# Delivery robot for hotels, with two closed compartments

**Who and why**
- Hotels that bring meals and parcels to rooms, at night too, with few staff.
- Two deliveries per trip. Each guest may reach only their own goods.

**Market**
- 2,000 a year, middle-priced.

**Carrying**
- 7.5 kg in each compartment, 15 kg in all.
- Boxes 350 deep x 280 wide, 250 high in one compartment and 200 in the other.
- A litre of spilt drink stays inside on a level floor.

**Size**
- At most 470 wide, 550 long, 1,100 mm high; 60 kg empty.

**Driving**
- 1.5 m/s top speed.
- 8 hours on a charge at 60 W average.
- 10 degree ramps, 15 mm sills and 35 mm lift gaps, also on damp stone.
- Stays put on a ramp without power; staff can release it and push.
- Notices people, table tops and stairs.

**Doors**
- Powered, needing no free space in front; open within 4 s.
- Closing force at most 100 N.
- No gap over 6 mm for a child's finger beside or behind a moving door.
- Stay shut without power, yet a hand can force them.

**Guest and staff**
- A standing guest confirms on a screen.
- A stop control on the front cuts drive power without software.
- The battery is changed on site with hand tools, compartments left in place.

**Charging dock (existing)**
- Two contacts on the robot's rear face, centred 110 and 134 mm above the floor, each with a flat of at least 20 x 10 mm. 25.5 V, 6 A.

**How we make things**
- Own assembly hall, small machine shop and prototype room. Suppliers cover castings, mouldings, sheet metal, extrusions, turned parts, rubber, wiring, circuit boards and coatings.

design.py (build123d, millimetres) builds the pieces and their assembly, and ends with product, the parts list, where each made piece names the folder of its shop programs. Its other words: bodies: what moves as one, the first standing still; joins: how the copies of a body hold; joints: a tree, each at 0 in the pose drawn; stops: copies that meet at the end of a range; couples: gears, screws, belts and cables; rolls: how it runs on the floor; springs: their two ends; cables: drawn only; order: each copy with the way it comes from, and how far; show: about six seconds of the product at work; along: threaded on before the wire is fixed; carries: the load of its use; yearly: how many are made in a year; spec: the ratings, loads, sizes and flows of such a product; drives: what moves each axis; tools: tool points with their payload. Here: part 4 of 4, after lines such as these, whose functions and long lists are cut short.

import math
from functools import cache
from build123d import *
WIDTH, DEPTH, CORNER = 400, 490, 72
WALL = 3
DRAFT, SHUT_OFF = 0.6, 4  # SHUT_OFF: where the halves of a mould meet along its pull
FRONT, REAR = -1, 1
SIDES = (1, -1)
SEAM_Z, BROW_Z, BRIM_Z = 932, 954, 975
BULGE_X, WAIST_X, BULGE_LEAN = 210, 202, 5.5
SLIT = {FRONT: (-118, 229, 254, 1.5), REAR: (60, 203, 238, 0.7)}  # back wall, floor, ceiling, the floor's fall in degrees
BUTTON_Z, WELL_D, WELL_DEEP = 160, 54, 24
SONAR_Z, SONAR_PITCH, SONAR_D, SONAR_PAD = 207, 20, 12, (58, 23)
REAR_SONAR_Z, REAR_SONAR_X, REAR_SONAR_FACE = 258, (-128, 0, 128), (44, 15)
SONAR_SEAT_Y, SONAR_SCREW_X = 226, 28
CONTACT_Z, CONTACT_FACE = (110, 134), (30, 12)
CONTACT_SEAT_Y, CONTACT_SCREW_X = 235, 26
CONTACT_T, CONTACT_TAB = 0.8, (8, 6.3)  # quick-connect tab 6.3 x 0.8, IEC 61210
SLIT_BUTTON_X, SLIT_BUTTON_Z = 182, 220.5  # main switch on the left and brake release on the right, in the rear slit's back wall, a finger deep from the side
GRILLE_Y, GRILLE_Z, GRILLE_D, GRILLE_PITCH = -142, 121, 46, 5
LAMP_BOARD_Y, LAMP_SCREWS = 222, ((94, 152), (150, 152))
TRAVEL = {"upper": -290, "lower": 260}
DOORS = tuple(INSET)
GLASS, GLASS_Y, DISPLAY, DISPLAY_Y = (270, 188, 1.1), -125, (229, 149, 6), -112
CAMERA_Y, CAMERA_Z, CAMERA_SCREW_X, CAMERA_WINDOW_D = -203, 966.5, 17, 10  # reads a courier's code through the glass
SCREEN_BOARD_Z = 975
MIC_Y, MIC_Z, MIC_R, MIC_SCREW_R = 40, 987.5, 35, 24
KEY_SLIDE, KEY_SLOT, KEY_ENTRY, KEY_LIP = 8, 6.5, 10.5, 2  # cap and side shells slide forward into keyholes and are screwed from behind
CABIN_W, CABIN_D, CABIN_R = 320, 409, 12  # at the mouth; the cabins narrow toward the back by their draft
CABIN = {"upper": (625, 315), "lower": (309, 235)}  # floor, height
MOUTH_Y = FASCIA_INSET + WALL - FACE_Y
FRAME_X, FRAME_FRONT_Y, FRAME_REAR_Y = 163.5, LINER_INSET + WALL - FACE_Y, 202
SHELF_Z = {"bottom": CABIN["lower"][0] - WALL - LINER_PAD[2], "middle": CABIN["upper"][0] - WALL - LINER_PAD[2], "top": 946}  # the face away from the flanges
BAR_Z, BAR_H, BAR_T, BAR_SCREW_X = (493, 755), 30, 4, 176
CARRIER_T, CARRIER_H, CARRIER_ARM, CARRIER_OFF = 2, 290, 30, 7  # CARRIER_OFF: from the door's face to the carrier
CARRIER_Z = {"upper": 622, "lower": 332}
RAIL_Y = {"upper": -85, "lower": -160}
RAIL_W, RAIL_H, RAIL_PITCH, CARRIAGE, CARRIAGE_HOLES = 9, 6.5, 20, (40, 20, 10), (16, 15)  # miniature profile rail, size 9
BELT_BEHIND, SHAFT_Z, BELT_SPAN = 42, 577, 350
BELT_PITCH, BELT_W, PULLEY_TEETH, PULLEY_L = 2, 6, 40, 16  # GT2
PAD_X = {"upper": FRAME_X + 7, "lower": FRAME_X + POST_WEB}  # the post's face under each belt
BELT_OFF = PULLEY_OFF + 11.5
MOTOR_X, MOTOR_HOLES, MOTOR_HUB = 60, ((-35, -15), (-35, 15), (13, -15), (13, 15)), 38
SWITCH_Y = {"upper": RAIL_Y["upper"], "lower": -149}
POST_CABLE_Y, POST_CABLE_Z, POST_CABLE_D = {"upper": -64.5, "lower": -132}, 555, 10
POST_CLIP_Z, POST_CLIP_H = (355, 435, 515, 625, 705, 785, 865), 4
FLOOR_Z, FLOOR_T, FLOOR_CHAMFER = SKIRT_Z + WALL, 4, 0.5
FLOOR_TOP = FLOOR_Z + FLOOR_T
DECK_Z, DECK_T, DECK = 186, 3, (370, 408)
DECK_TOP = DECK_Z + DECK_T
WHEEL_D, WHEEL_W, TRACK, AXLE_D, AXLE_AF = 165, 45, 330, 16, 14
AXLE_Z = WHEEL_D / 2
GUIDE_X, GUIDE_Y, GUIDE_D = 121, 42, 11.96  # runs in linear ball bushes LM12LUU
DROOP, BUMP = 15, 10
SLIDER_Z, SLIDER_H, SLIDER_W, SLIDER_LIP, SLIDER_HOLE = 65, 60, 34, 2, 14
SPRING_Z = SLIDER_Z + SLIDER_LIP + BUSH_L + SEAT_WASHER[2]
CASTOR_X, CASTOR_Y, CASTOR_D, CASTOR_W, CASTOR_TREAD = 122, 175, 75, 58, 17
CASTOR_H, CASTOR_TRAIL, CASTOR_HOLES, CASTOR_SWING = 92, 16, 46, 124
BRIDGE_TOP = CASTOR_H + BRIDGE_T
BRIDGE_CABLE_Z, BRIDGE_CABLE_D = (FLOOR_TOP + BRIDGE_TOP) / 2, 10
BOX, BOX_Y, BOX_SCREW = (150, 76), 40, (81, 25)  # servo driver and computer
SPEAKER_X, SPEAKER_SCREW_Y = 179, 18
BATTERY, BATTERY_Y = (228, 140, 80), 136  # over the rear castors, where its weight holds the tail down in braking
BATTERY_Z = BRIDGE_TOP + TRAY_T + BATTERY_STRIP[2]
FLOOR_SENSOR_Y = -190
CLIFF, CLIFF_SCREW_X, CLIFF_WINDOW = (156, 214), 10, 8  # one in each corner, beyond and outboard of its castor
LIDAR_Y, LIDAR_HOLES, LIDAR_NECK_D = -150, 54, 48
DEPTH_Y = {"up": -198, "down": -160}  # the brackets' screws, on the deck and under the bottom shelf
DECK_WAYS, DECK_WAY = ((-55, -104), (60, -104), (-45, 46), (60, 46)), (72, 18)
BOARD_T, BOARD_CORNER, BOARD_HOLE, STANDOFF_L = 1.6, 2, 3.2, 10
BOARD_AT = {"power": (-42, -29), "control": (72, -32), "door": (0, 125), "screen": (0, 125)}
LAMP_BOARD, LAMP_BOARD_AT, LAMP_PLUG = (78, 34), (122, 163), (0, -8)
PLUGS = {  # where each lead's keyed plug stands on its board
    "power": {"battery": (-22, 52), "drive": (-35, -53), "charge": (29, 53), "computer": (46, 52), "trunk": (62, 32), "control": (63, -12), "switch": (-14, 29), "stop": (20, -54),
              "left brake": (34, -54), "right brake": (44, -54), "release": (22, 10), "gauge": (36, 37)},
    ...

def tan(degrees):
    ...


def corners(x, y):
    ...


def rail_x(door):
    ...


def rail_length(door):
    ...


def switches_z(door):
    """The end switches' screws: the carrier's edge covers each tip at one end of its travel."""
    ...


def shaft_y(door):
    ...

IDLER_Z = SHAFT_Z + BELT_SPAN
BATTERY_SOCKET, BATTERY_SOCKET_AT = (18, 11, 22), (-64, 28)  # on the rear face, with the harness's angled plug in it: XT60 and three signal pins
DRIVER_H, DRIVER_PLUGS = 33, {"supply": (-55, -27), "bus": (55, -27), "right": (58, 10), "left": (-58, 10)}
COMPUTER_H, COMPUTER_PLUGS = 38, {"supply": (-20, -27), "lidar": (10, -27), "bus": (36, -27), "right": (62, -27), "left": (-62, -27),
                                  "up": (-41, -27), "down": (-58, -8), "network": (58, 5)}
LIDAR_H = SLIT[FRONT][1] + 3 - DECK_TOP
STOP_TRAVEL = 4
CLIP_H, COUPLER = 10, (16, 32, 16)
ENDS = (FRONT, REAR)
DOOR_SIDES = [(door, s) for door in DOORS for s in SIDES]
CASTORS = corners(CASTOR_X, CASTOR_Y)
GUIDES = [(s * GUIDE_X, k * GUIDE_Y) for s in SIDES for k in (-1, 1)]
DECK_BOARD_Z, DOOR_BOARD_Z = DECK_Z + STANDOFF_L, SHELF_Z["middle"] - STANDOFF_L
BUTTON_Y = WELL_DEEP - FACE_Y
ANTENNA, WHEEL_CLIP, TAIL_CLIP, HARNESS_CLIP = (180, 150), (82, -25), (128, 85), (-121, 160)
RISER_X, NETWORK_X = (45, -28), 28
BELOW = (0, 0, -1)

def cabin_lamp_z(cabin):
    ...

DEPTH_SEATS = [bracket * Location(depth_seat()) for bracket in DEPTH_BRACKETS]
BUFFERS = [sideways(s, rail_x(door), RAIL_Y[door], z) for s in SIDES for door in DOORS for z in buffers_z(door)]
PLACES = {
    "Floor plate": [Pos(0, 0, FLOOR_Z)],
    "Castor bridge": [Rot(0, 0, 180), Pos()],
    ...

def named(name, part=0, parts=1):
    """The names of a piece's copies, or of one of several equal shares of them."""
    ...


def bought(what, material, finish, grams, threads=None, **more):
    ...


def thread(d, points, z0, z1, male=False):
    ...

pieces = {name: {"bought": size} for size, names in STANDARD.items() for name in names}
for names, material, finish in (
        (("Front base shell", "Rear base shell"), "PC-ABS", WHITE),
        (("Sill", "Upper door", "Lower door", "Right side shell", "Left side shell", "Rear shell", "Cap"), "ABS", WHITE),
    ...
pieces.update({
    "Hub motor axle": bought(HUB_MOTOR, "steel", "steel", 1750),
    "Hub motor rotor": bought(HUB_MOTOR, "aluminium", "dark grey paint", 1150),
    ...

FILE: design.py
for door in DOORS:
    rail = f"profile rail and carriage miniature 9, long, {rail_length(door)} long, 2.55 kN"
    pieces[f"{door.title()} rail"] = bought(rail, "bearing steel", "ground steel", round(0.38 * rail_length(door)))
    pieces[f"{door.title()} carriage"] = bought(rail, "bearing steel", "ground steel", 26, thread(3, corners(CARRIAGE_HOLES[0] / 2, CARRIAGE_HOLES[1] / 2), CARRIAGE[2], CARRIAGE[2] - 3.5))

HANDS = ("right", "left")
bodies, joints, couples, stops, drives = {"frame": []}, [], [], [], []


def moving(name, kind, on, members, point, axis, **more):
    bodies[name] = members
    joints.append({"name": name, "type": kind, "on": on, "moves": name, "at": list(point), "axis": list(axis), **more})


def shares(k, parts, *names):
    return [copy for name in names for copy in named(name, k, parts)]


for k, (hand, s) in enumerate(zip(HANDS, SIDES)):
    slide, wheel = f"{hand} suspension", f"{hand} wheel"
    moving(slide, "slide", "frame", shares(k, 2, "Slider", "Linear bush", "Spring washer", "Axle cap", "Axle screw", "Hub motor axle"), (s * GUIDE_X, 0, AXLE_Z), (0, 0, 1), range=[-DROOP, BUMP])
    moving(wheel, "hinge", slide, shares(k, 2, "Hub motor rotor", "Hub motor tyre"), (s * TRACK / 2, 0, AXLE_Z), (1, 0, 0))
    stops += [{"joint": slide, "at": -DROOP, "between": [f"Slider-{k + 1}", f"Droop stop-{2 * k + 1}"]},
              {"joint": slide, "at": BUMP, "between": [f"Spring washer-{2 * k + 1}", f"Bump stop-{2 * k + 1}"]}]
    drives.append({"joint": wheel, "by": [f"Hub motor axle-{k + 1}", f"Hub motor rotor-{k + 1}"], "rated": 6, "peak": 14, "speed": 1044, "brake": True})
for k, (x, y) in enumerate(CASTORS, 1):
    moving(f"castor {k}", "hinge", "frame", [f"Castor fork-{k}"], (x, y, CASTOR_H), (0, 0, 1))
    moving(f"castor wheels {k}", "hinge", f"castor {k}", [f"Castor wheels-{k}"], (x, y + CASTOR_TRAIL, CASTOR_D / 2), (1, 0, 0))
for k, door in enumerate(DOORS):
    title, slide, shaft = door.title(), f"{door} door", f"{door} shaft"
    span = sorted((0, TRAVEL[door]))
    members = [f"{title} door-1", f"{title} right carrier-1", f"{title} left carrier-1", *named(f"{title} carriage"), *named(f"{title} clamp"), *named(f"{title} clamp screw")]
    members += named("Clamp nut") if door == "lower" else []
    moving(slide, "slide", "frame", members + shares(k, 2, "Door insert", "Door screw", "Carriage screw"), (0, RAIL_Y[door], CARRIER_Z[door] + CARRIER_H / 2), (0, 0, 1), range=span)
    moving(shaft, "hinge", "frame", shares(k, 2, "Cross shaft", "Door motor output", "Pulley", "Set screw"), (0, shaft_y(door), SHAFT_Z), (1, 0, 0))
    stops += [{"joint": slide, "at": end, "between": [f"{title} carriage-1", f"Rail buffer-{2 * k + n}"]} for n, end in enumerate(span, 1)]
    couples.append({"follows": shaft, "drive": slide, "ratio": -360 / (PULLEY_TEETH * BELT_PITCH), "between": [f"Pulley-{2 * k + 1}", f"{title} clamp-1"], "belt": f"Belt-{2 * k + 1}"})
    for n, (hand, s) in enumerate(zip(HANDS, SIDES), 2 * k + 1):
        moving(f"{door} {hand} idler", "hinge", "frame", [f"Idler-{n}"], (s * (PAD_X[door] + BELT_OFF), shaft_y(door), IDLER_Z), (1, 0, 0))
        couples.append({"follows": f"{door} {hand} idler", "drive": shaft, "between": [f"Pulley-{n}", f"Idler-{n}"], "belt": f"Belt-{n}"})
    drives.append({"joint": slide, "by": [f"Door motor-{k + 1}", f"Door motor output-{k + 1}"], "rated": 50, "peak": 65, "speed": 107, "brake": True})  # the self-locking worm is the brake; the H-bridge's 1 A limit sets the peak
moving("lidar", "hinge", "frame", ["Lidar head-1"], (0, LIDAR_Y, DECK_TOP + LIDAR_H), (0, 0, 1))
drives.append({"joint": "lidar", "by": ["Lidar base-1", "Lidar head-1"], "rated": 0.005, "peak": 0.015, "speed": 3600, "brake": False})
moving("stop button", "slide", "frame", ["Stop button head-1"], (0, BUTTON_Y, BUTTON_Z), (0, 1, 0), range=[0, STOP_TRAVEL], holds_by=["Stop button head-1", "Stop button body-1"])


def joined(how, name, *hosts):
    """The piece's copies, in equal shares, to their hosts."""
    return [[copy, host, how] for k, host in enumerate(hosts) for copy in named(name, k, len(hosts))]


SHELVES = [f"{name.title()} shelf-1" for name in SHELF_Z]
FRONT_POSTS, BASE_SHELLS = ["Right front post-1", "Left front post-1"], ["Front base shell-1", "Rear base shell-1"]
# Under press: the inserts are melted into their bosses, nuts and standoffs are clinched, and grommets are buttoned in
joins = (joined("press", "Shaft bush", *FRONT_POSTS) + joined("press", "Neck nut", *named("Neck")) + joined("press", "Slit nut", *named("Neck"))
         + joined("press", "Bracket nut", *named("Motor bracket")) + joined("press", "Clamp nut", "Lower right carrier-1", "Lower left carrier-1")
         + joined("press", "Shelf nut", *SHELVES) + joined("press", "Standoff", "Deck-1", "Deck-1", SHELVES[1]) + joined("press", "Motor grommet", *named("Motor bracket"))
         + joined("press", "Droop stop", *named("Guide post")) + joined("press", "Bump stop", *named("Guide post"))
         + joined("press", "Bridge grommet", "Castor bridge-1") + joined("press", "Post grommet", FRONT_POSTS[0]) + joined("press", "Deck grommet", "Deck-1")
         + joined("press", "Ear insert", BASE_SHELLS[0]) + joined("press", "Door insert", "Upper door-1", "Lower door-1") + joined("press", "Cap insert", "Cap-1")
         + joined("press", "Side insert", "Right side shell-1", "Left side shell-1") + joined("press", "Depth standoff", "Deck-1") + joined("press", "Depth nut", SHELVES[0])
         + joined("glue", "Right lens", *BASE_SHELLS) + joined("glue", "Left lens", *BASE_SHELLS) + joined("glue", "Screen glass", "Cap-1") + joined("glue", "Antenna", "Cap-1")
         + joined("glue", "Battery pad", "Battery strap-1") + joined("glue", "Liner pad", *SHELVES[:2]) + joined("glue", "Cabin lamp", "Upper liner-1", "Lower liner-1")
         + joined("glue", "Cable clip", "Deck-1", "Deck-1", "Cross bar-1", *named("Cross bar")) + joined("glue", "Flat clip", FRONT_POSTS[0]) + joined("glue", "Battery strip", "Battery tray-1")
         + joined("glue", "Upper seal", "Fascia-1") + joined("glue", "Lower seal", "Fascia-1") + joined("glue", "Harness clip", "Deck-1") + joined("glue", "Network coupler", "Cross bar-2")
         + joined("glue", "Microphone seal", "Microphone array-1") + joined("glue", "Rail buffer", *named("Buffer pin")))

# Supply
#   24 V (20 to 25), up to 30 A: battery with BMS -> plug on its rear face -> two cores of 4 mm2 -> power board: 30 A fuse -> main relay, whose coil the main switch closes through a 0.5 A fuse.
#     The BMS counts the charge that goes in and out, also while the robot is off, and reports it with current and temperature: gauge lead -> power board -> CAN.
#   24 V drive, 12.5 A rated, 25 A peak: two drive relays in series -> two cores of 4 mm2 -> servo driver -> both hub motors (phases, Hall sensors, encoder and brake in one lead).
#     The first relay closes, a precharge relay charges the driver through a slow 0.5 A fuse and 22 ohm, then the second closes and the precharge relay opens.
#     The control board reads the voltage behind the relays at each of these steps, so it finds any welded contact, and arms them only after a reset on the screen.
#     One contact of the stop button holds the first relay; the other holds the second and the precharge relay, so either alone cuts the drives right off.
#     Pressed, it gives the driver a quick stop at 1.8 m/s2 and the doors back off; 1.2 s later the relays drop, and springs apply the brakes.
#   24 V door bridges, 2 A: behind the drive relays, 3 A fuse -> trunk -> door board: two H-bridges -> door motors with their encoders. Shunts report each current, and a door reverses at 25 N over its running force.
#   24 V brakes, 2 x 0.33 A to lift, then held at half the voltage: the same 3 A fuse -> diode -> a pigtail to each motor's plug -> back to a MOSFET on the control board.
#     Stop button, main switch, a fuse or the BMS thus all apply them; 2 x 6 N m hold the loaded robot on 10 degrees. To push it, hold the brake button: battery -> 1 A fuse -> both poles of the brakes.
#   24 V tower, 3 A: 4 A fuse -> both converters, and trunk, with CAN -> door board: its logic, and through a 0.35 A resettable fuse four end switches and two cabin lamps.
#   12 V, 3 A (2.7 used): converter on the power board -> navigation computer (lidar, speakers, and by USB both depth cameras).
#     One camera sees the floor from 0.4 to 1.3 m ahead over more than the robot's width, the other what stands or hangs up to its full height. It drives no faster than it can stop on floor it has seen.
#   12 V, 2 A (1.5 used): second converter -> control board (lamps; on 5 V the sonars, the floor sensor and four cliff sensors), and by the trunk the screen computer (display, camera, microphones, antennas).
#     The cliff sensors guard turning and backing, which are held to 0.3 m/s. A knock on the inertial sensor, or a wheel that pushes without turning, stops the drives.
#   CAN joins BMS, driver, navigation computer, control board, door board and screen computer; the two boards end it with 120 ohm each.
#   Gigabit Ethernet joins the two computers, by a coupler on the upper cross bar, and carries speech, maps and updates.
#   Charge, 25.5 V 6 A: two rear contacts -> 10 A fuse -> blocking diodes -> battery, ahead of the main relay: a flat or switched-off robot charges, and the bare contacts are dead. A divider reports the dock.
cables = []


def lead(d, *points, finish="black rubber", first="frame"):
    """A cable along these corners, each rounded to three and a half diameters where there is room."""
    points = [Vector(p) for p in points]
    legs = [b - a for a, b in zip(points, points[1:])]
    room = [leg.length * (0.97 if k in (0, len(legs) - 1) else 0.48) for k, leg in enumerate(legs)]
    way = [leg.normalized() for leg in legs]
    through = [(points[0], way[0])]
    for k in range(1, len(legs)):
        cut = min(3.5 * d * tan(way[k - 1].get_angle(way[k]) / 2), room[k - 1], room[k])
        through += [(points[k] - way[k - 1] * cut, way[k - 1]), (points[k] + way[k] * cut, way[k])]
    through.append((points[-1], way[-1]))
    cables.append({"d": d, "finish": finish, "through": [[first if k < 3 else "frame", [round(v, 1) for v in p], [round(v, 3) for v in w]] for k, (p, w) in enumerate(through)]})


def alongside(points, offset):
    """The corners of a lead that starts at offset from these, and keeps beside them round each bend."""
    points, offset = [Vector(p) for p in points], Vector(offset)
    ways = [(b - a).normalized() for a, b in zip(points, points[1:])]
    found = [points[0] + offset]
    for point, a, b in zip(points[1:], ways, ways[1:]):
        mitre = (a + b).normalized()
        found.append(point + offset - a * offset.dot(mitre) / a.dot(mitre))
        offset -= mitre * 2 * offset.dot(mitre)
    return found + [points[-1] + offset]


def twin(*points):
    """Both cores of a lead with an XT60 plug."""
    for side, colour in zip(SIDES, ("black", "red")):
        lead(4.5, Vector(points[0]) + (side * 3.6, 0, 0), *alongside(points, (side * 2.3, 0, 0))[1:], finish=f"{colour} rubber")


def plug(board, name, z):
    """A point over a board's plug, at height z."""
    (x, y), (u, v) = BOARD_AT[board], PLUGS[board][name]
    return (x - u if board == "door" else x + u, y + v, z)


def down_from(board, name, x, z, rise=0):
    """From a plug on the deck, over in a loop and down through a cable way to height z: the rear one for a board's rear plugs, else the front one."""
    y = DECK_WAYS[0 if PLUGS[board][name][1] < 5 else 2][1]
    return [plug(board, name, DECK_BOARD_Z + BOARD_T), plug(board, name, LOOP_Z + rise), (x, y, LOOP_Z + rise), (x, y, z)]


def into_box(end, name, z):
    (x, y), height = (DRIVER_PLUGS if end == FRONT else COMPUTER_PLUGS)[name], DRIVER_H if end == FRONT else COMPUTER_H
    return [(x, end * BOX_Y + y, z), (x, end * BOX_Y + y, FLOOR_TOP + height + 8)]


def into_door_board(name, z=570):
    return [plug("door", name, z), plug("door", name, DOOR_BOARD_Z - BOARD_T)]


def tail_run(x, lane=(0, 0)):
    """Under the deck, round the battery's corner and through a clip to x. lane: the lead's place in the bundle, outward and up."""
    s, z = math.copysign(1, x), DECK_Z - CLIP_H + lane[1]
    clip_x, y = s * (TAIL_CLIP[0] + lane[0]), 60 - lane[0]
    return [(s * 100, y, z), (clip_x, y, z), (clip_x, 105, z), (x, 190, z)]


def tail_loop(x, z, lane):
    """And on, folded beside the battery, to height z."""
    return [*tail_run(x, lane), (x, 190, 145), (x, 112, 145), (x, 112, z)]


def harness():
    """From under the power board's battery plug, round the pack's side and through a clip to the plug on its rear face. It stays in the robot when the pack comes out."""
    (x, y), (u, w) = HARNESS_CLIP, BATTERY_SOCKET_AT
    front, rear, low, high = BATTERY_Y - BATTERY[1] / 2 - 7, BATTERY_Y + (BATTERY[1] + BATTERY_SOCKET[1]) / 2, 152, DECK_Z - CLIP_H
    return [(plug("power", "battery", 0)[0], front, low), (x, front, low), (x, 100, low), (x, y - 18, high), (x, y + 18, high),
            (x, rear, BATTERY_Z + w), (u - BATTERY_SOCKET[0] / 2, rear, BATTERY_Z + w)]


LOOP_Z, HIGH_LOOP_Z, RISER_Y = 238, 258, FRAME_REAR_Y + BAR_T + CLIP_H
SCREEN_PLUG_Z = SCREEN_BOARD_Z - BOARD_T - 4
twin(plug("power", "battery", DECK_BOARD_Z + BOARD_T), plug("power", "battery", LOOP_Z), *[(harness()[0][0], 51.2, z) for z in (LOOP_Z, 180)], *harness())
lead(3, *down_from("power", "gauge", -44, 152, 22), (-88, 55.8, 152), *alongside(harness(), (0, -3.2, 0))[1:])
twin(*down_from("power", "drive", DRIVER_PLUGS["supply"][0], 140), *into_box(FRONT, "supply", 125))
lead(4, *down_from("power", "computer", -20, 140), *into_box(REAR, "supply", 125))
lead(5, plug("power", "control", DECK_BOARD_Z + BOARD_T), plug("power", "control", HIGH_LOOP_Z), (-15, -41, HIGH_LOOP_Z), (-15, -80, HIGH_LOOP_Z), (38, -80, HIGH_LOOP_Z),
     plug("control", "power", HIGH_LOOP_Z), plug("control", "power", DECK_BOARD_Z + BOARD_T))
lead(3, *down_from("control", "driver", 76, 140), *into_box(FRONT, "bus", 125))
lead(3, *down_from("control", "computer", 50, 140, -8), *into_box(REAR, "bus", 125))
lead(3, (0, LIDAR_Y + 34, 205), (0, DECK_WAYS[0][1], 205), (32, DECK_WAYS[0][1], 205), (32, DECK_WAYS[0][1], 160), *into_box(REAR, "lidar", 160))
lead(2.5, *down_from("control", "floor", 82, 116, 4), (0, -86, 116), (0, -86, BRIDGE_CABLE_Z), (0, -130, BRIDGE_CABLE_Z), (0, FLOOR_SENSOR_Y + 34, FLOOR_Z + 24), (0, FLOOR_SENSOR_Y + 9, FLOOR_Z + 24))
for hand, s in zip(HANDS, SIDES):
    x, y, z, top = s * CLIFF[0], CLIFF[1], 112, BRIDGE_TOP + 12
    lead(2.5, *down_from("control", f"front {hand} cliff", 88 + 2 * s, z, -5 - 3 * s), (88 + 2 * s, -135, z), (s * 106, -155, z), (s * 106, -y, z), (s * 125, -y, 130), (x, -y, 130), (x, -y, top))
    lead(2.5, *down_from("control", f"rear {hand} cliff", 84 - 3 * s, 169 + 5 * s, -5 - 3 * s), *([] if s > 0 else [(66, 61, 164), (-80, 61, 170)]),
         *tail_run(s * 148, (2.7, -2)), (s * 148, y - 8, 150), (x, y, 130), (x, y, top))
for seat, look, x, z in zip(DEPTH_SEATS, DEPTH_Y, (-28, -35), (215, 284)):
    back = [tuple((seat * Pos(0, 0, -off)).position) for off in (0, 15)]
    lead(3, *back, (-48, back[1][1], z), (-48, -135, z), (x, DECK_WAYS[0][1], z), (x, DECK_WAYS[0][1], 150 - x / 7), *into_box(REAR, look, 150 - x / 7))

# Each lead to a base shell has a loop, so that the shell can be drawn right off before it is unplugged.
lead(4, *down_from("power", "stop", -44, 124), (-135, -122, 124), (-135, -165, 124), (5, -135, BUTTON_Z), (5, BUTTON_Y + 47, BUTTON_Z))
lead(3, (20, 9 - SONAR_SEAT_Y, SONAR_Z), (130, 9 - SONAR_SEAT_Y, SONAR_Z), (130, -170, SONAR_Z), (50, -170, SONAR_Z), (50, -145, SONAR_Z), (115, -145, SONAR_Z), (115, -108, SONAR_Z),
     (115, -85, LOOP_Z + 10), plug("control", "front sonar", LOOP_Z + 10), plug("control", "front sonar", DECK_BOARD_Z + BOARD_T))
lead(3, plug("control", "rear sonar", DECK_BOARD_Z + BOARD_T), plug("control", "rear sonar", REAR_SONAR_Z), (50, 85, REAR_SONAR_Z), (170, 85, REAR_SONAR_Z), (170, 170, REAR_SONAR_Z),
     (0, 170, REAR_SONAR_Z), (0, SONAR_SEAT_Y - 12, REAR_SONAR_Z))
for name, x, z in (("switch", -SLIT_BUTTON_X, HIGH_LOOP_Z), ("release", SLIT_BUTTON_X, HIGH_LOOP_Z - 7)):
    over = plug("power", name, z)
    lead(3, plug("power", name, DECK_BOARD_Z + BOARD_T), over, (over[0], 150, z), (x, 150, z), (x, 5, z), (x, 5, SLIT_BUTTON_Z), (x, SLIT[REAR][0] - 30, SLIT_BUTTON_Z))
for z, x, pin, colour in zip(CONTACT_Z, (-143, -138.5), (-2.5, 2.5), ("red", "black")):
    tab = (-CONTACT_SCREW_X - 5 - CONTACT_TAB[0], CONTACT_SEAT_Y - CONTACT_T / 2, z)
    lead(2.5, *[(u + pin, v, w) for u, v, w in down_from("power", "charge", -30, DECK_Z - CLIP_H + 2.5, 5 + pin)], (pin - 45, 60 + pin / 2, DECK_Z - CLIP_H + 2.5), *tail_loop(x, 108, (-pin / 2, 2.5)),
         (x, 205, 108), (x, 230, z), (-70, tab[1], z), tab, finish=f"{colour} rubber")
for hand, s in zip(HANDS, SIDES):
    x, z, lamp_y = s * LAMP_BOARD_AT[0], LAMP_BOARD_AT[1] + LAMP_PLUG[1], LAMP_BOARD_Y - BOARD_T
    lead(3, *down_from("control", f"front {hand}", 58 + 6 * s, 104, 2 - 2 * s), (s * 135, -125, 104), (s * 135, -165, 104), (s * 35, -175, 104), (s * 35, -200, 104), (x, -195, z), (x, -lamp_y, z))
    lead(3, *down_from("control", f"rear {hand}", 54 + 18 * s, DECK_Z - CLIP_H, 2 - 2 * s), *tail_loop(x + 12 * s, 108, (-1, -1.5)), (x + 12 * s, 202, 108), (x + 12 * s, 202, z), (x, lamp_y, z))
    lead(3, (s * 12, SONAR_SEAT_Y - 12, REAR_SONAR_Z), (s * 12, 198, REAR_SONAR_Z - 4), (s * REAR_SONAR_X[2], 198, REAR_SONAR_Z - 4), (s * REAR_SONAR_X[2], SONAR_SEAT_Y - 12, REAR_SONAR_Z))

for hand, s in zip(HANDS, SIDES):
    x, y = s * WHEEL_CLIP[0], WHEEL_CLIP[1]
    lead(6, (s * (GUIDE_X - SLIDER_W / 2 + 2), 0, AXLE_Z), (x, 0, AXLE_Z), (x, 45, 125), (x, y + 30, DECK_Z - CLIP_H), (x, y - 45, DECK_Z - CLIP_H), *into_box(FRONT, hand, 120), first=f"{hand} suspension")
    lead(2.5, *down_from("power", f"{hand} brake", 8 + 32 * s, 135, -6), (s * 52, -60, 135), *[(u - 6 * s, v, w) for u, v, w in into_box(FRONT, hand, 110)])
    lead(3, (s * (SPEAKER_X - 13), GRILLE_Y, 145), (s * 98, GRILLE_Y, 145), (s * 98, -20, 135), *into_box(REAR, hand, 135))
    lead(1.2, (s * 18, BOARD_AT["screen"][1], SCREEN_PLUG_Z), (s * 80, ANTENNA[1], BRIM_Z - 7), (s * ANTENNA[0], ANTENNA[1], BRIM_Z - 7), (s * ANTENNA[0], ANTENNA[1], BRIM_Z - WALL - 0.5))
lead(6, plug("power", "trunk", DECK_BOARD_Z + BOARD_T), plug("power", "trunk", 270), (RISER_X[0], 100, 270), (RISER_X[0], RISER_Y, 270), (RISER_X[0], RISER_Y, 570), *into_door_board("trunk"))
lead(4, *into_door_board("cap")[::-1], (RISER_X[1], RISER_Y, 570), (RISER_X[1], RISER_Y, SCREEN_PLUG_Z),
     (RISER_X[1], BOARD_AT["screen"][1] + 35, SCREEN_PLUG_Z))  # the cap's two leads are plugged from behind once it is on: this one at the door board, the next at the coupler
lead(4, (NETWORK_X, RISER_Y, BAR_Z[1] + COUPLER[1] / 2), (NETWORK_X, RISER_Y, SCREEN_PLUG_Z), (NETWORK_X, BOARD_AT["screen"][1] + 35, SCREEN_PLUG_Z))
lead(4, *into_box(REAR, "network", 280)[::-1], (NETWORK_X, 100, 280), (NETWORK_X, RISER_Y, 280), (NETWORK_X, RISER_Y, BAR_Z[1] - COUPLER[1] / 2))
for cabin, s in zip(CABIN, SIDES):
    lead(2.5, *into_door_board(f"{cabin} lamp")[::-1], (-12, RISER_Y, 570), (0, RISER_Y, cabin_lamp_z(cabin)), (0, MOUTH_Y + CABIN_D, cabin_lamp_z(cabin)))
    for k, (name, z) in enumerate(zip(("low", "high"), switches_z(cabin))):
        x, y, way = PAD_X["lower"] + POST_CLIP_H / 2, POST_CABLE_Y[cabin], 1 - 2 * k
        exit_z, last_clip = POST_CABLE_Z - 1.5 * way, POST_CLIP_Z[2 + k]
        lead(2, (rail_x(cabin) + 4, SWITCH_Y[cabin] + 4, z), (rail_x(cabin) + 4, y, z), (x, y, z + 14 * way), (x, y, last_clip + 12 * way), (x + 5, y, exit_z), (100 - 2 * s, y, exit_z),
             (100 - 2 * s, plug("door", f"{cabin} {name}", 0)[1], exit_z), *into_door_board(f"{cabin} {name}", exit_z))
lead(4, (MOTOR_X - 16.5, shaft_y("upper") + 92, SHAFT_Z), (MOTOR_X - 16.5, 70, SHAFT_Z), *into_door_board("upper", SHAFT_Z))
lead(4, (32.2 - MOTOR_X, shaft_y("lower") - 84, SHAFT_Z), (0, shaft_y("lower") - 84, SHAFT_Z), (0, -150, 560), (0, 40, 560), *into_door_board("lower", 560))
for x, end, d in ((0, (0, DISPLAY_Y + 60, 989), 4), (-22, (-8, CAMERA_Y, CAMERA_Z - BOARD_T), 3), (22, (12, MIC_Y, MIC_Z - BOARD_T), 3)):
    lead(d, (x, BOARD_AT["screen"][1] - 35, SCREEN_PLUG_Z), (x, 70, SCREEN_PLUG_Z), (end[0], end[1], 954), end)


def put(members, way, travel):
    return [{"put": [members] if isinstance(members, str) else members, "from": list(way), "travel": travel}]


def driven(*members, travel=25):
    """Screws, nuts and inserts go in along their own axes."""
    ways = {}
    for copy in [copy for group in members for copy in (named(group) if isinstance(group, str) else group)]:
        name, _, number = copy.rpartition("-")
        ways.setdefault(tuple(round(v, 3) + 0 for v in Plane(PLACES[name][int(number) - 1]).z_dir), []).append(copy)
    return [step for way, group in ways.items() for step in put(group, way, travel)]


def group(name, first, *steps):
    return [{"group": name, "steps": [{"put": [first]}] + [step for part in steps for step in part]}]


TOP, AHEAD, BEHIND = (0, 0, 1), (0, -1, 0), (0, 1, 0)
order = [{"put": ["Floor plate-1"]}] + put("Floor sensor-1", BELOW, 40) + put("Floor sensor nut-1", TOP, 40)
order += put(["Servo driver-1", "Navigation computer-1"], TOP, 20) + driven("Box screw")
for k in (0, 1):
    fittings = put(named("Speaker"), TOP, 20) + driven("Speaker screw") + driven("Bridge grommet") if k == 0 else []
    order += group(f"bridge {k + 1}", f"Castor bridge-{k + 1}", *[put(shares(n, 4, "Castor plate", "Castor fork", "Castor wheels"), BELOW, 40) for n in (2 * k, 2 * k + 1)],
                   driven(named("Castor screw", k, 2)), put(named("Pillar", k, 2), TOP, 20), driven(named("Pillar screw", k, 2)),
                   put(named("Cliff sensor", k, 2), TOP, 15), driven(named("Cliff screw", k, 2)), fittings)
    order += put(f"@bridge {k + 1}", TOP, 100) + driven(named("Bridge screw", k, 2))
order += put("Battery tray-1", TOP, 20) + driven("Tray screw") + put(named("Battery strip"), TOP, 25)
order += put(named("Guide post"), TOP, 30) + driven(named("Guide screw", 0, 2)) + put(named("Droop stop"), TOP, 150)
for k, hand in enumerate(HANDS):
    order += group(f"{hand} drive", f"Slider-{k + 1}", put(named("Linear bush", k, 2), TOP, 65), put(named("Spring washer", k, 2), TOP, 10),
                   put(shares(k, 2, "Hub motor axle", "Hub motor rotor", "Hub motor tyre"), BELOW, 40),
                   put(f"Axle cap-{k + 1}", BELOW, 25), driven(named("Axle screw", k, 2)))
    order += put(f"@{hand} drive", TOP, 190)
order += put(named("Bump stop"), TOP, 65) + put(named("Suspension spring"), TOP, 75)
for k in (1, 2):
    order += group(f"neck {k}", f"Neck-{k}", driven(shares(k - 1, 2, "Neck nut", "Slit nut"), travel=10))
    order += group(f"depth camera {k}", f"Depth bracket-{k}", driven(named("Depth camera", k - 1, 2)), driven(named("Depth camera screw", k - 1, 2), travel=10))
order += group("deck", "Deck-1", put(named("Standoff")[:8] + named("Depth standoff") + named("Cable clip")[:2] + named("Harness clip"), BELOW, 15), put(named("Deck grommet"), TOP, 10),
               put("@neck 1", TOP, 20), put("@neck 2", TOP, 20), driven("Neck foot bolt"), put(["Lidar base-1", "Lidar head-1"], TOP, 20),
               driven("Lidar screw"), put(["Power board-1", "Control board-1"], TOP, 110), driven(named("Board screw")[:8]), put("@depth camera 1", TOP, 20), driven(named("Depth bracket screw", 0, 2)))
order += put("@deck", TOP, 30) + driven(named("Guide screw", 1, 2), "Deck screw")

for k, (name, end) in enumerate(zip(("front", "rear"), ENDS)):
    inside = (0, -end, 0)
    fittings = (put(["Stop button body-1", "Stop button head-1"], AHEAD, 45) + put("Stop button nut-1", BEHIND, 20) + put("Stop button contacts-1", BEHIND, 20) + put("Front sonar-1", inside, 25)
                + driven(named("Sonar screw")[:2], "Ear insert") if end == FRONT else
                put(named("Rear sonar") + named("Charge contact"), inside, 25) + driven(named("Sonar screw")[2:], "Contact screw")
                + put(["Main switch-1", "Brake button-1"], BEHIND, 220) + put(["Main switch nut-1", "Brake button nut-1"], AHEAD, 30))
    order += group(f"{name} base", BASE_SHELLS[k], put(shares(k, 2, "Right lens", "Left lens"), (0, end, 0), 70), put(named("Lamp board", k, 2), inside, 25), driven(named("Lamp screw", k, 2)), fittings)
order += group("bottom shelf", SHELVES[0], driven(named("Shelf nut", 0, 3), "Depth nut", travel=8), put("Sill-1", BELOW, 60), driven("Sill screw"), put(named("Liner pad", 0, 2), TOP, 10),
               put("@depth camera 2", BELOW, 45), driven(named("Depth bracket screw", 1, 2)))
order += put("@bottom shelf", TOP, 40) + driven("Neck head bolt")
for k, (hand, s) in enumerate(zip(HANDS, SIDES)):
    out = (s, 0, 0)
    order += group(f"{hand} post", FRONT_POSTS[k], put(named("Shaft bush", k, 2), out, 15), put(shares(k, 2, "Upper rail", "Upper carriage"), out, 20), put(shares(k, 2, "Lower rail", "Lower carriage"), out, 20),
                   [{**driven(named("Rail screw", k, 2))[0], "aside": {f"Upper carriage-{k + 1}": [0, 0, -RAIL_PITCH], f"Lower carriage-{k + 1}": [0, 0, RAIL_PITCH]}}],
                   *[put(shares(n, len(BUFFERS), "Buffer pin", "Rail buffer"), out, 25) for n in range(4 * k, 4 * k + 4)],
                   driven(named("Post spacer", k, 2)), driven(named("Post spacer screw", k, 2)),
                   put(named("End switch"), out, 15) + driven("Switch screw", "Post grommet", "Flat clip") if s > 0 else [])
    order += put(f"@{hand} post", out, 50) + put(f"Rear post-{k + 1}", out, 50)
order += driven(named("Shelf screw", 0, 3))
for k in (1, 2):
    way = (-SIDES[k - 1], 0, 0)
    order += group(f"door motor {k}", f"Motor bracket-{k}", driven(named("Bracket nut", k - 1, 2), travel=8), driven(named("Motor grommet", k - 1, 2), travel=8),
                   put(shares(k - 1, 2, "Door motor", "Door motor output"), way, 15), driven(named("Motor screw", k - 1, 2)))
order += group("middle shelf", SHELVES[1], driven(named("Shelf nut", 1, 3), travel=8), put(named("Standoff", 2, 3), TOP, 15), put("Door board-1", BELOW, 20), driven(named("Board screw", 2, 3)),
               put("@door motor 1", BELOW, 20), put("@door motor 2", BELOW, 20), driven("Bracket screw"), put(named("Liner pad", 1, 2), TOP, 10))
order += put("@middle shelf", TOP, 420) + driven(named("Shelf screw", 1, 3))
order += group("top shelf", SHELVES[2], driven(named("Shelf nut", 2, 3), travel=8))
order += put("@top shelf", TOP, 30) + driven(named("Shelf screw", 2, 3)) + put(named("Cross shaft"), (1, 0, 0), 385) + driven("Pulley")
for k, way in enumerate(((0, 400, 0), (60, 0, 0), (-60, 0, 0))):
    order += [{"put": named("Set screw")[k::3], "path": [[0, 0, -25], list(way)]}]
order += driven("Tensioner") + driven("Tensioner washer") + driven("Tensioner screw")
for k, (door, s) in enumerate(DOOR_SIDES):
    order += put(shares(k, 4, "Idler sleeve", "Idler"), (s, 0, 0), 25)
order += driven("Idler screw")
for k, cabin in enumerate(CABIN, 1):
    order += group(f"{cabin} cabin", f"{cabin.title()} liner-1", put(f"Cabin lamp-{k}", AHEAD, 420))
order += group("cabins", "Fascia-1", put(["Upper seal-1", "Lower seal-1"], BEHIND, 50), put("@upper cabin", BEHIND, 50), put("@lower cabin", BEHIND, 50), driven("Rim screw"))
order += put("@cabins", AHEAD, 440) + driven("Fascia screw")
order += [{"put": [belt], "in_place": "threaded"} for belt in named("Belt")]  # each endless belt is slipped over its flanges while the tensioner is slack
for k, door in reversed(list(enumerate(DOORS))):
    title = door.title()
    order += group(f"{door} door", f"{title} door-1", driven(named("Door insert", k, 2), travel=8), put([f"{title} right carrier-1", f"{title} left carrier-1"], BEHIND, 70), driven(named("Door screw", k, 2)),
                   driven("Clamp nut", travel=8) if door == "lower" else [])
    order += put(f"@{door} door", AHEAD, 200) + driven(named("Carriage screw", k, 2))
    if door == "lower":
        order += driven("Lower clamp") + driven("Lower clamp screw")
        for n, s in enumerate(SIDES):
            order += [step for name in ("Door guard", "Guard spacer", "Edge bar", "Guard screw") for step in put(named(name, n, 2), (s, 0, 0), 25)]
for k, s in enumerate(SIDES, 1):
    order += [{**put(f"Upper clamp-{k}", BEHIND, 70)[0], "aside": {f"Belt-{k}": [s * 8, 0, 0]}}]  # the belt is bent aside and then let into the clamp's teeth
order += driven("Upper clamp screw")
order += put(named("Cross bar"), BEHIND, 20) + driven("Bar screw") + driven(named("Cable clip")[2:], "Network coupler")
for k, (hand, s) in enumerate(zip(HANDS, SIDES)):
    order += group(f"{hand} side", f"{hand.title()} side shell-1", driven(named("Side insert", k, 2), travel=10), driven(shares(k, 2, "Datum stud", "Side stud")))
    order += [{"put": [f"@{hand} side"], "path": [[0, KEY_SLIDE, 0], [s * 50, 0, 0]]}]
order += driven("Side screw") + group("camera", "Camera-1", put("Camera ring-1", TOP, 15)) + group("microphones", "Microphone array-1", put(named("Microphone seal"), TOP, 10))
order += group("cap", "Cap-1", driven("Cap insert", travel=10), driven("Cap stud"), put(["Screen glass-1", "Camera window-1", "Display-1"], TOP, 20), put("@camera", BELOW, 50),
               put("@microphones", BELOW, 50), put(["Screen computer-1", *named("Antenna")], BELOW, 50), driven("Module screw", "Computer screw"))
order += [{"put": ["@cap"], "path": [[0, KEY_SLIDE, 0], [0, 0, 60]]}, {"put": named("Cap screw"), "path": [[0, 0, -30], [0, 50, 0]]}]
order += put("Rear shell-1", BEHIND, 80) + driven("Rear screw", travel=45)
order += put("Battery-1", BEHIND, 180) + group("strap", "Battery strap-1", put("Battery pad-1", BELOW, 20)) + put("@strap", BEHIND, 130) + driven("Strap screw")
for k, (name, end) in enumerate(zip(("front", "rear"), ENDS)):  # they slide in under the tower along the slope of their upper edge
    order += [{"put": [f"@{name} base"], "path": [[0, end * 270, round(-270 * tan(DRAFT), 1)]]}] + driven(shares(k, 2, "Slit screw", "Skirt screw"))
order += driven("Ear screw")

product = {
    "name": "Two-cabin hotel delivery robot",
    "yearly": 2000,
    "pieces": pieces,
    "bodies": bodies,
    "joins": joins,
    "joints": joints,
    "stops": stops,
    "couples": couples,
    "drives": drives,
    "springs": [{"copy": f"Suspension spring-{k + 1}", "from": [f"{HANDS[k // 2]} suspension", [x, y, SPRING_Z]], "to": ["frame", [x, y, DECK_Z]]} for k, (x, y) in enumerate(GUIDES)],
    "rolls": {"along": list(AHEAD), "wheels": [[f"{hand} wheel", f"Hub motor tyre-{k}"] for k, hand in enumerate(HANDS, 1)] + [[f"castor wheels {k}", f"Castor wheels-{k}"] for k in range(1, 5)]},
    "cables": cables,
    "order": order,
    "tools": [{"on": f"{cabin.title()} liner-1", "at": [0, MOUTH_Y + CABIN_D / 2, floor], "payload_kg": 7.5} for cabin, (floor, _) in CABIN.items()],
    "carries": [{"on": [f"{cabin.title()} liner-1"], "newtons": 75} for cabin in CABIN],
    "show": [{"light": True, "seconds": 0.3}, {"move": {"roll": 600, "lidar": 1440}, "seconds": 2},
             {"move": {"upper door": TRAVEL["upper"]}, "seconds": 1.3}, {"move": {"upper door": 0}, "seconds": 1},
             {"move": {"lower door": TRAVEL["lower"]}, "seconds": 1.3}, {"move": {"lower door": 0}, "seconds": 1}],
    "spec": {"size": [2 * BULGE_X, DEPTH, 1000], "grams": 53700, "volts": 24, "watts": 60, "run_hours": 8},
}
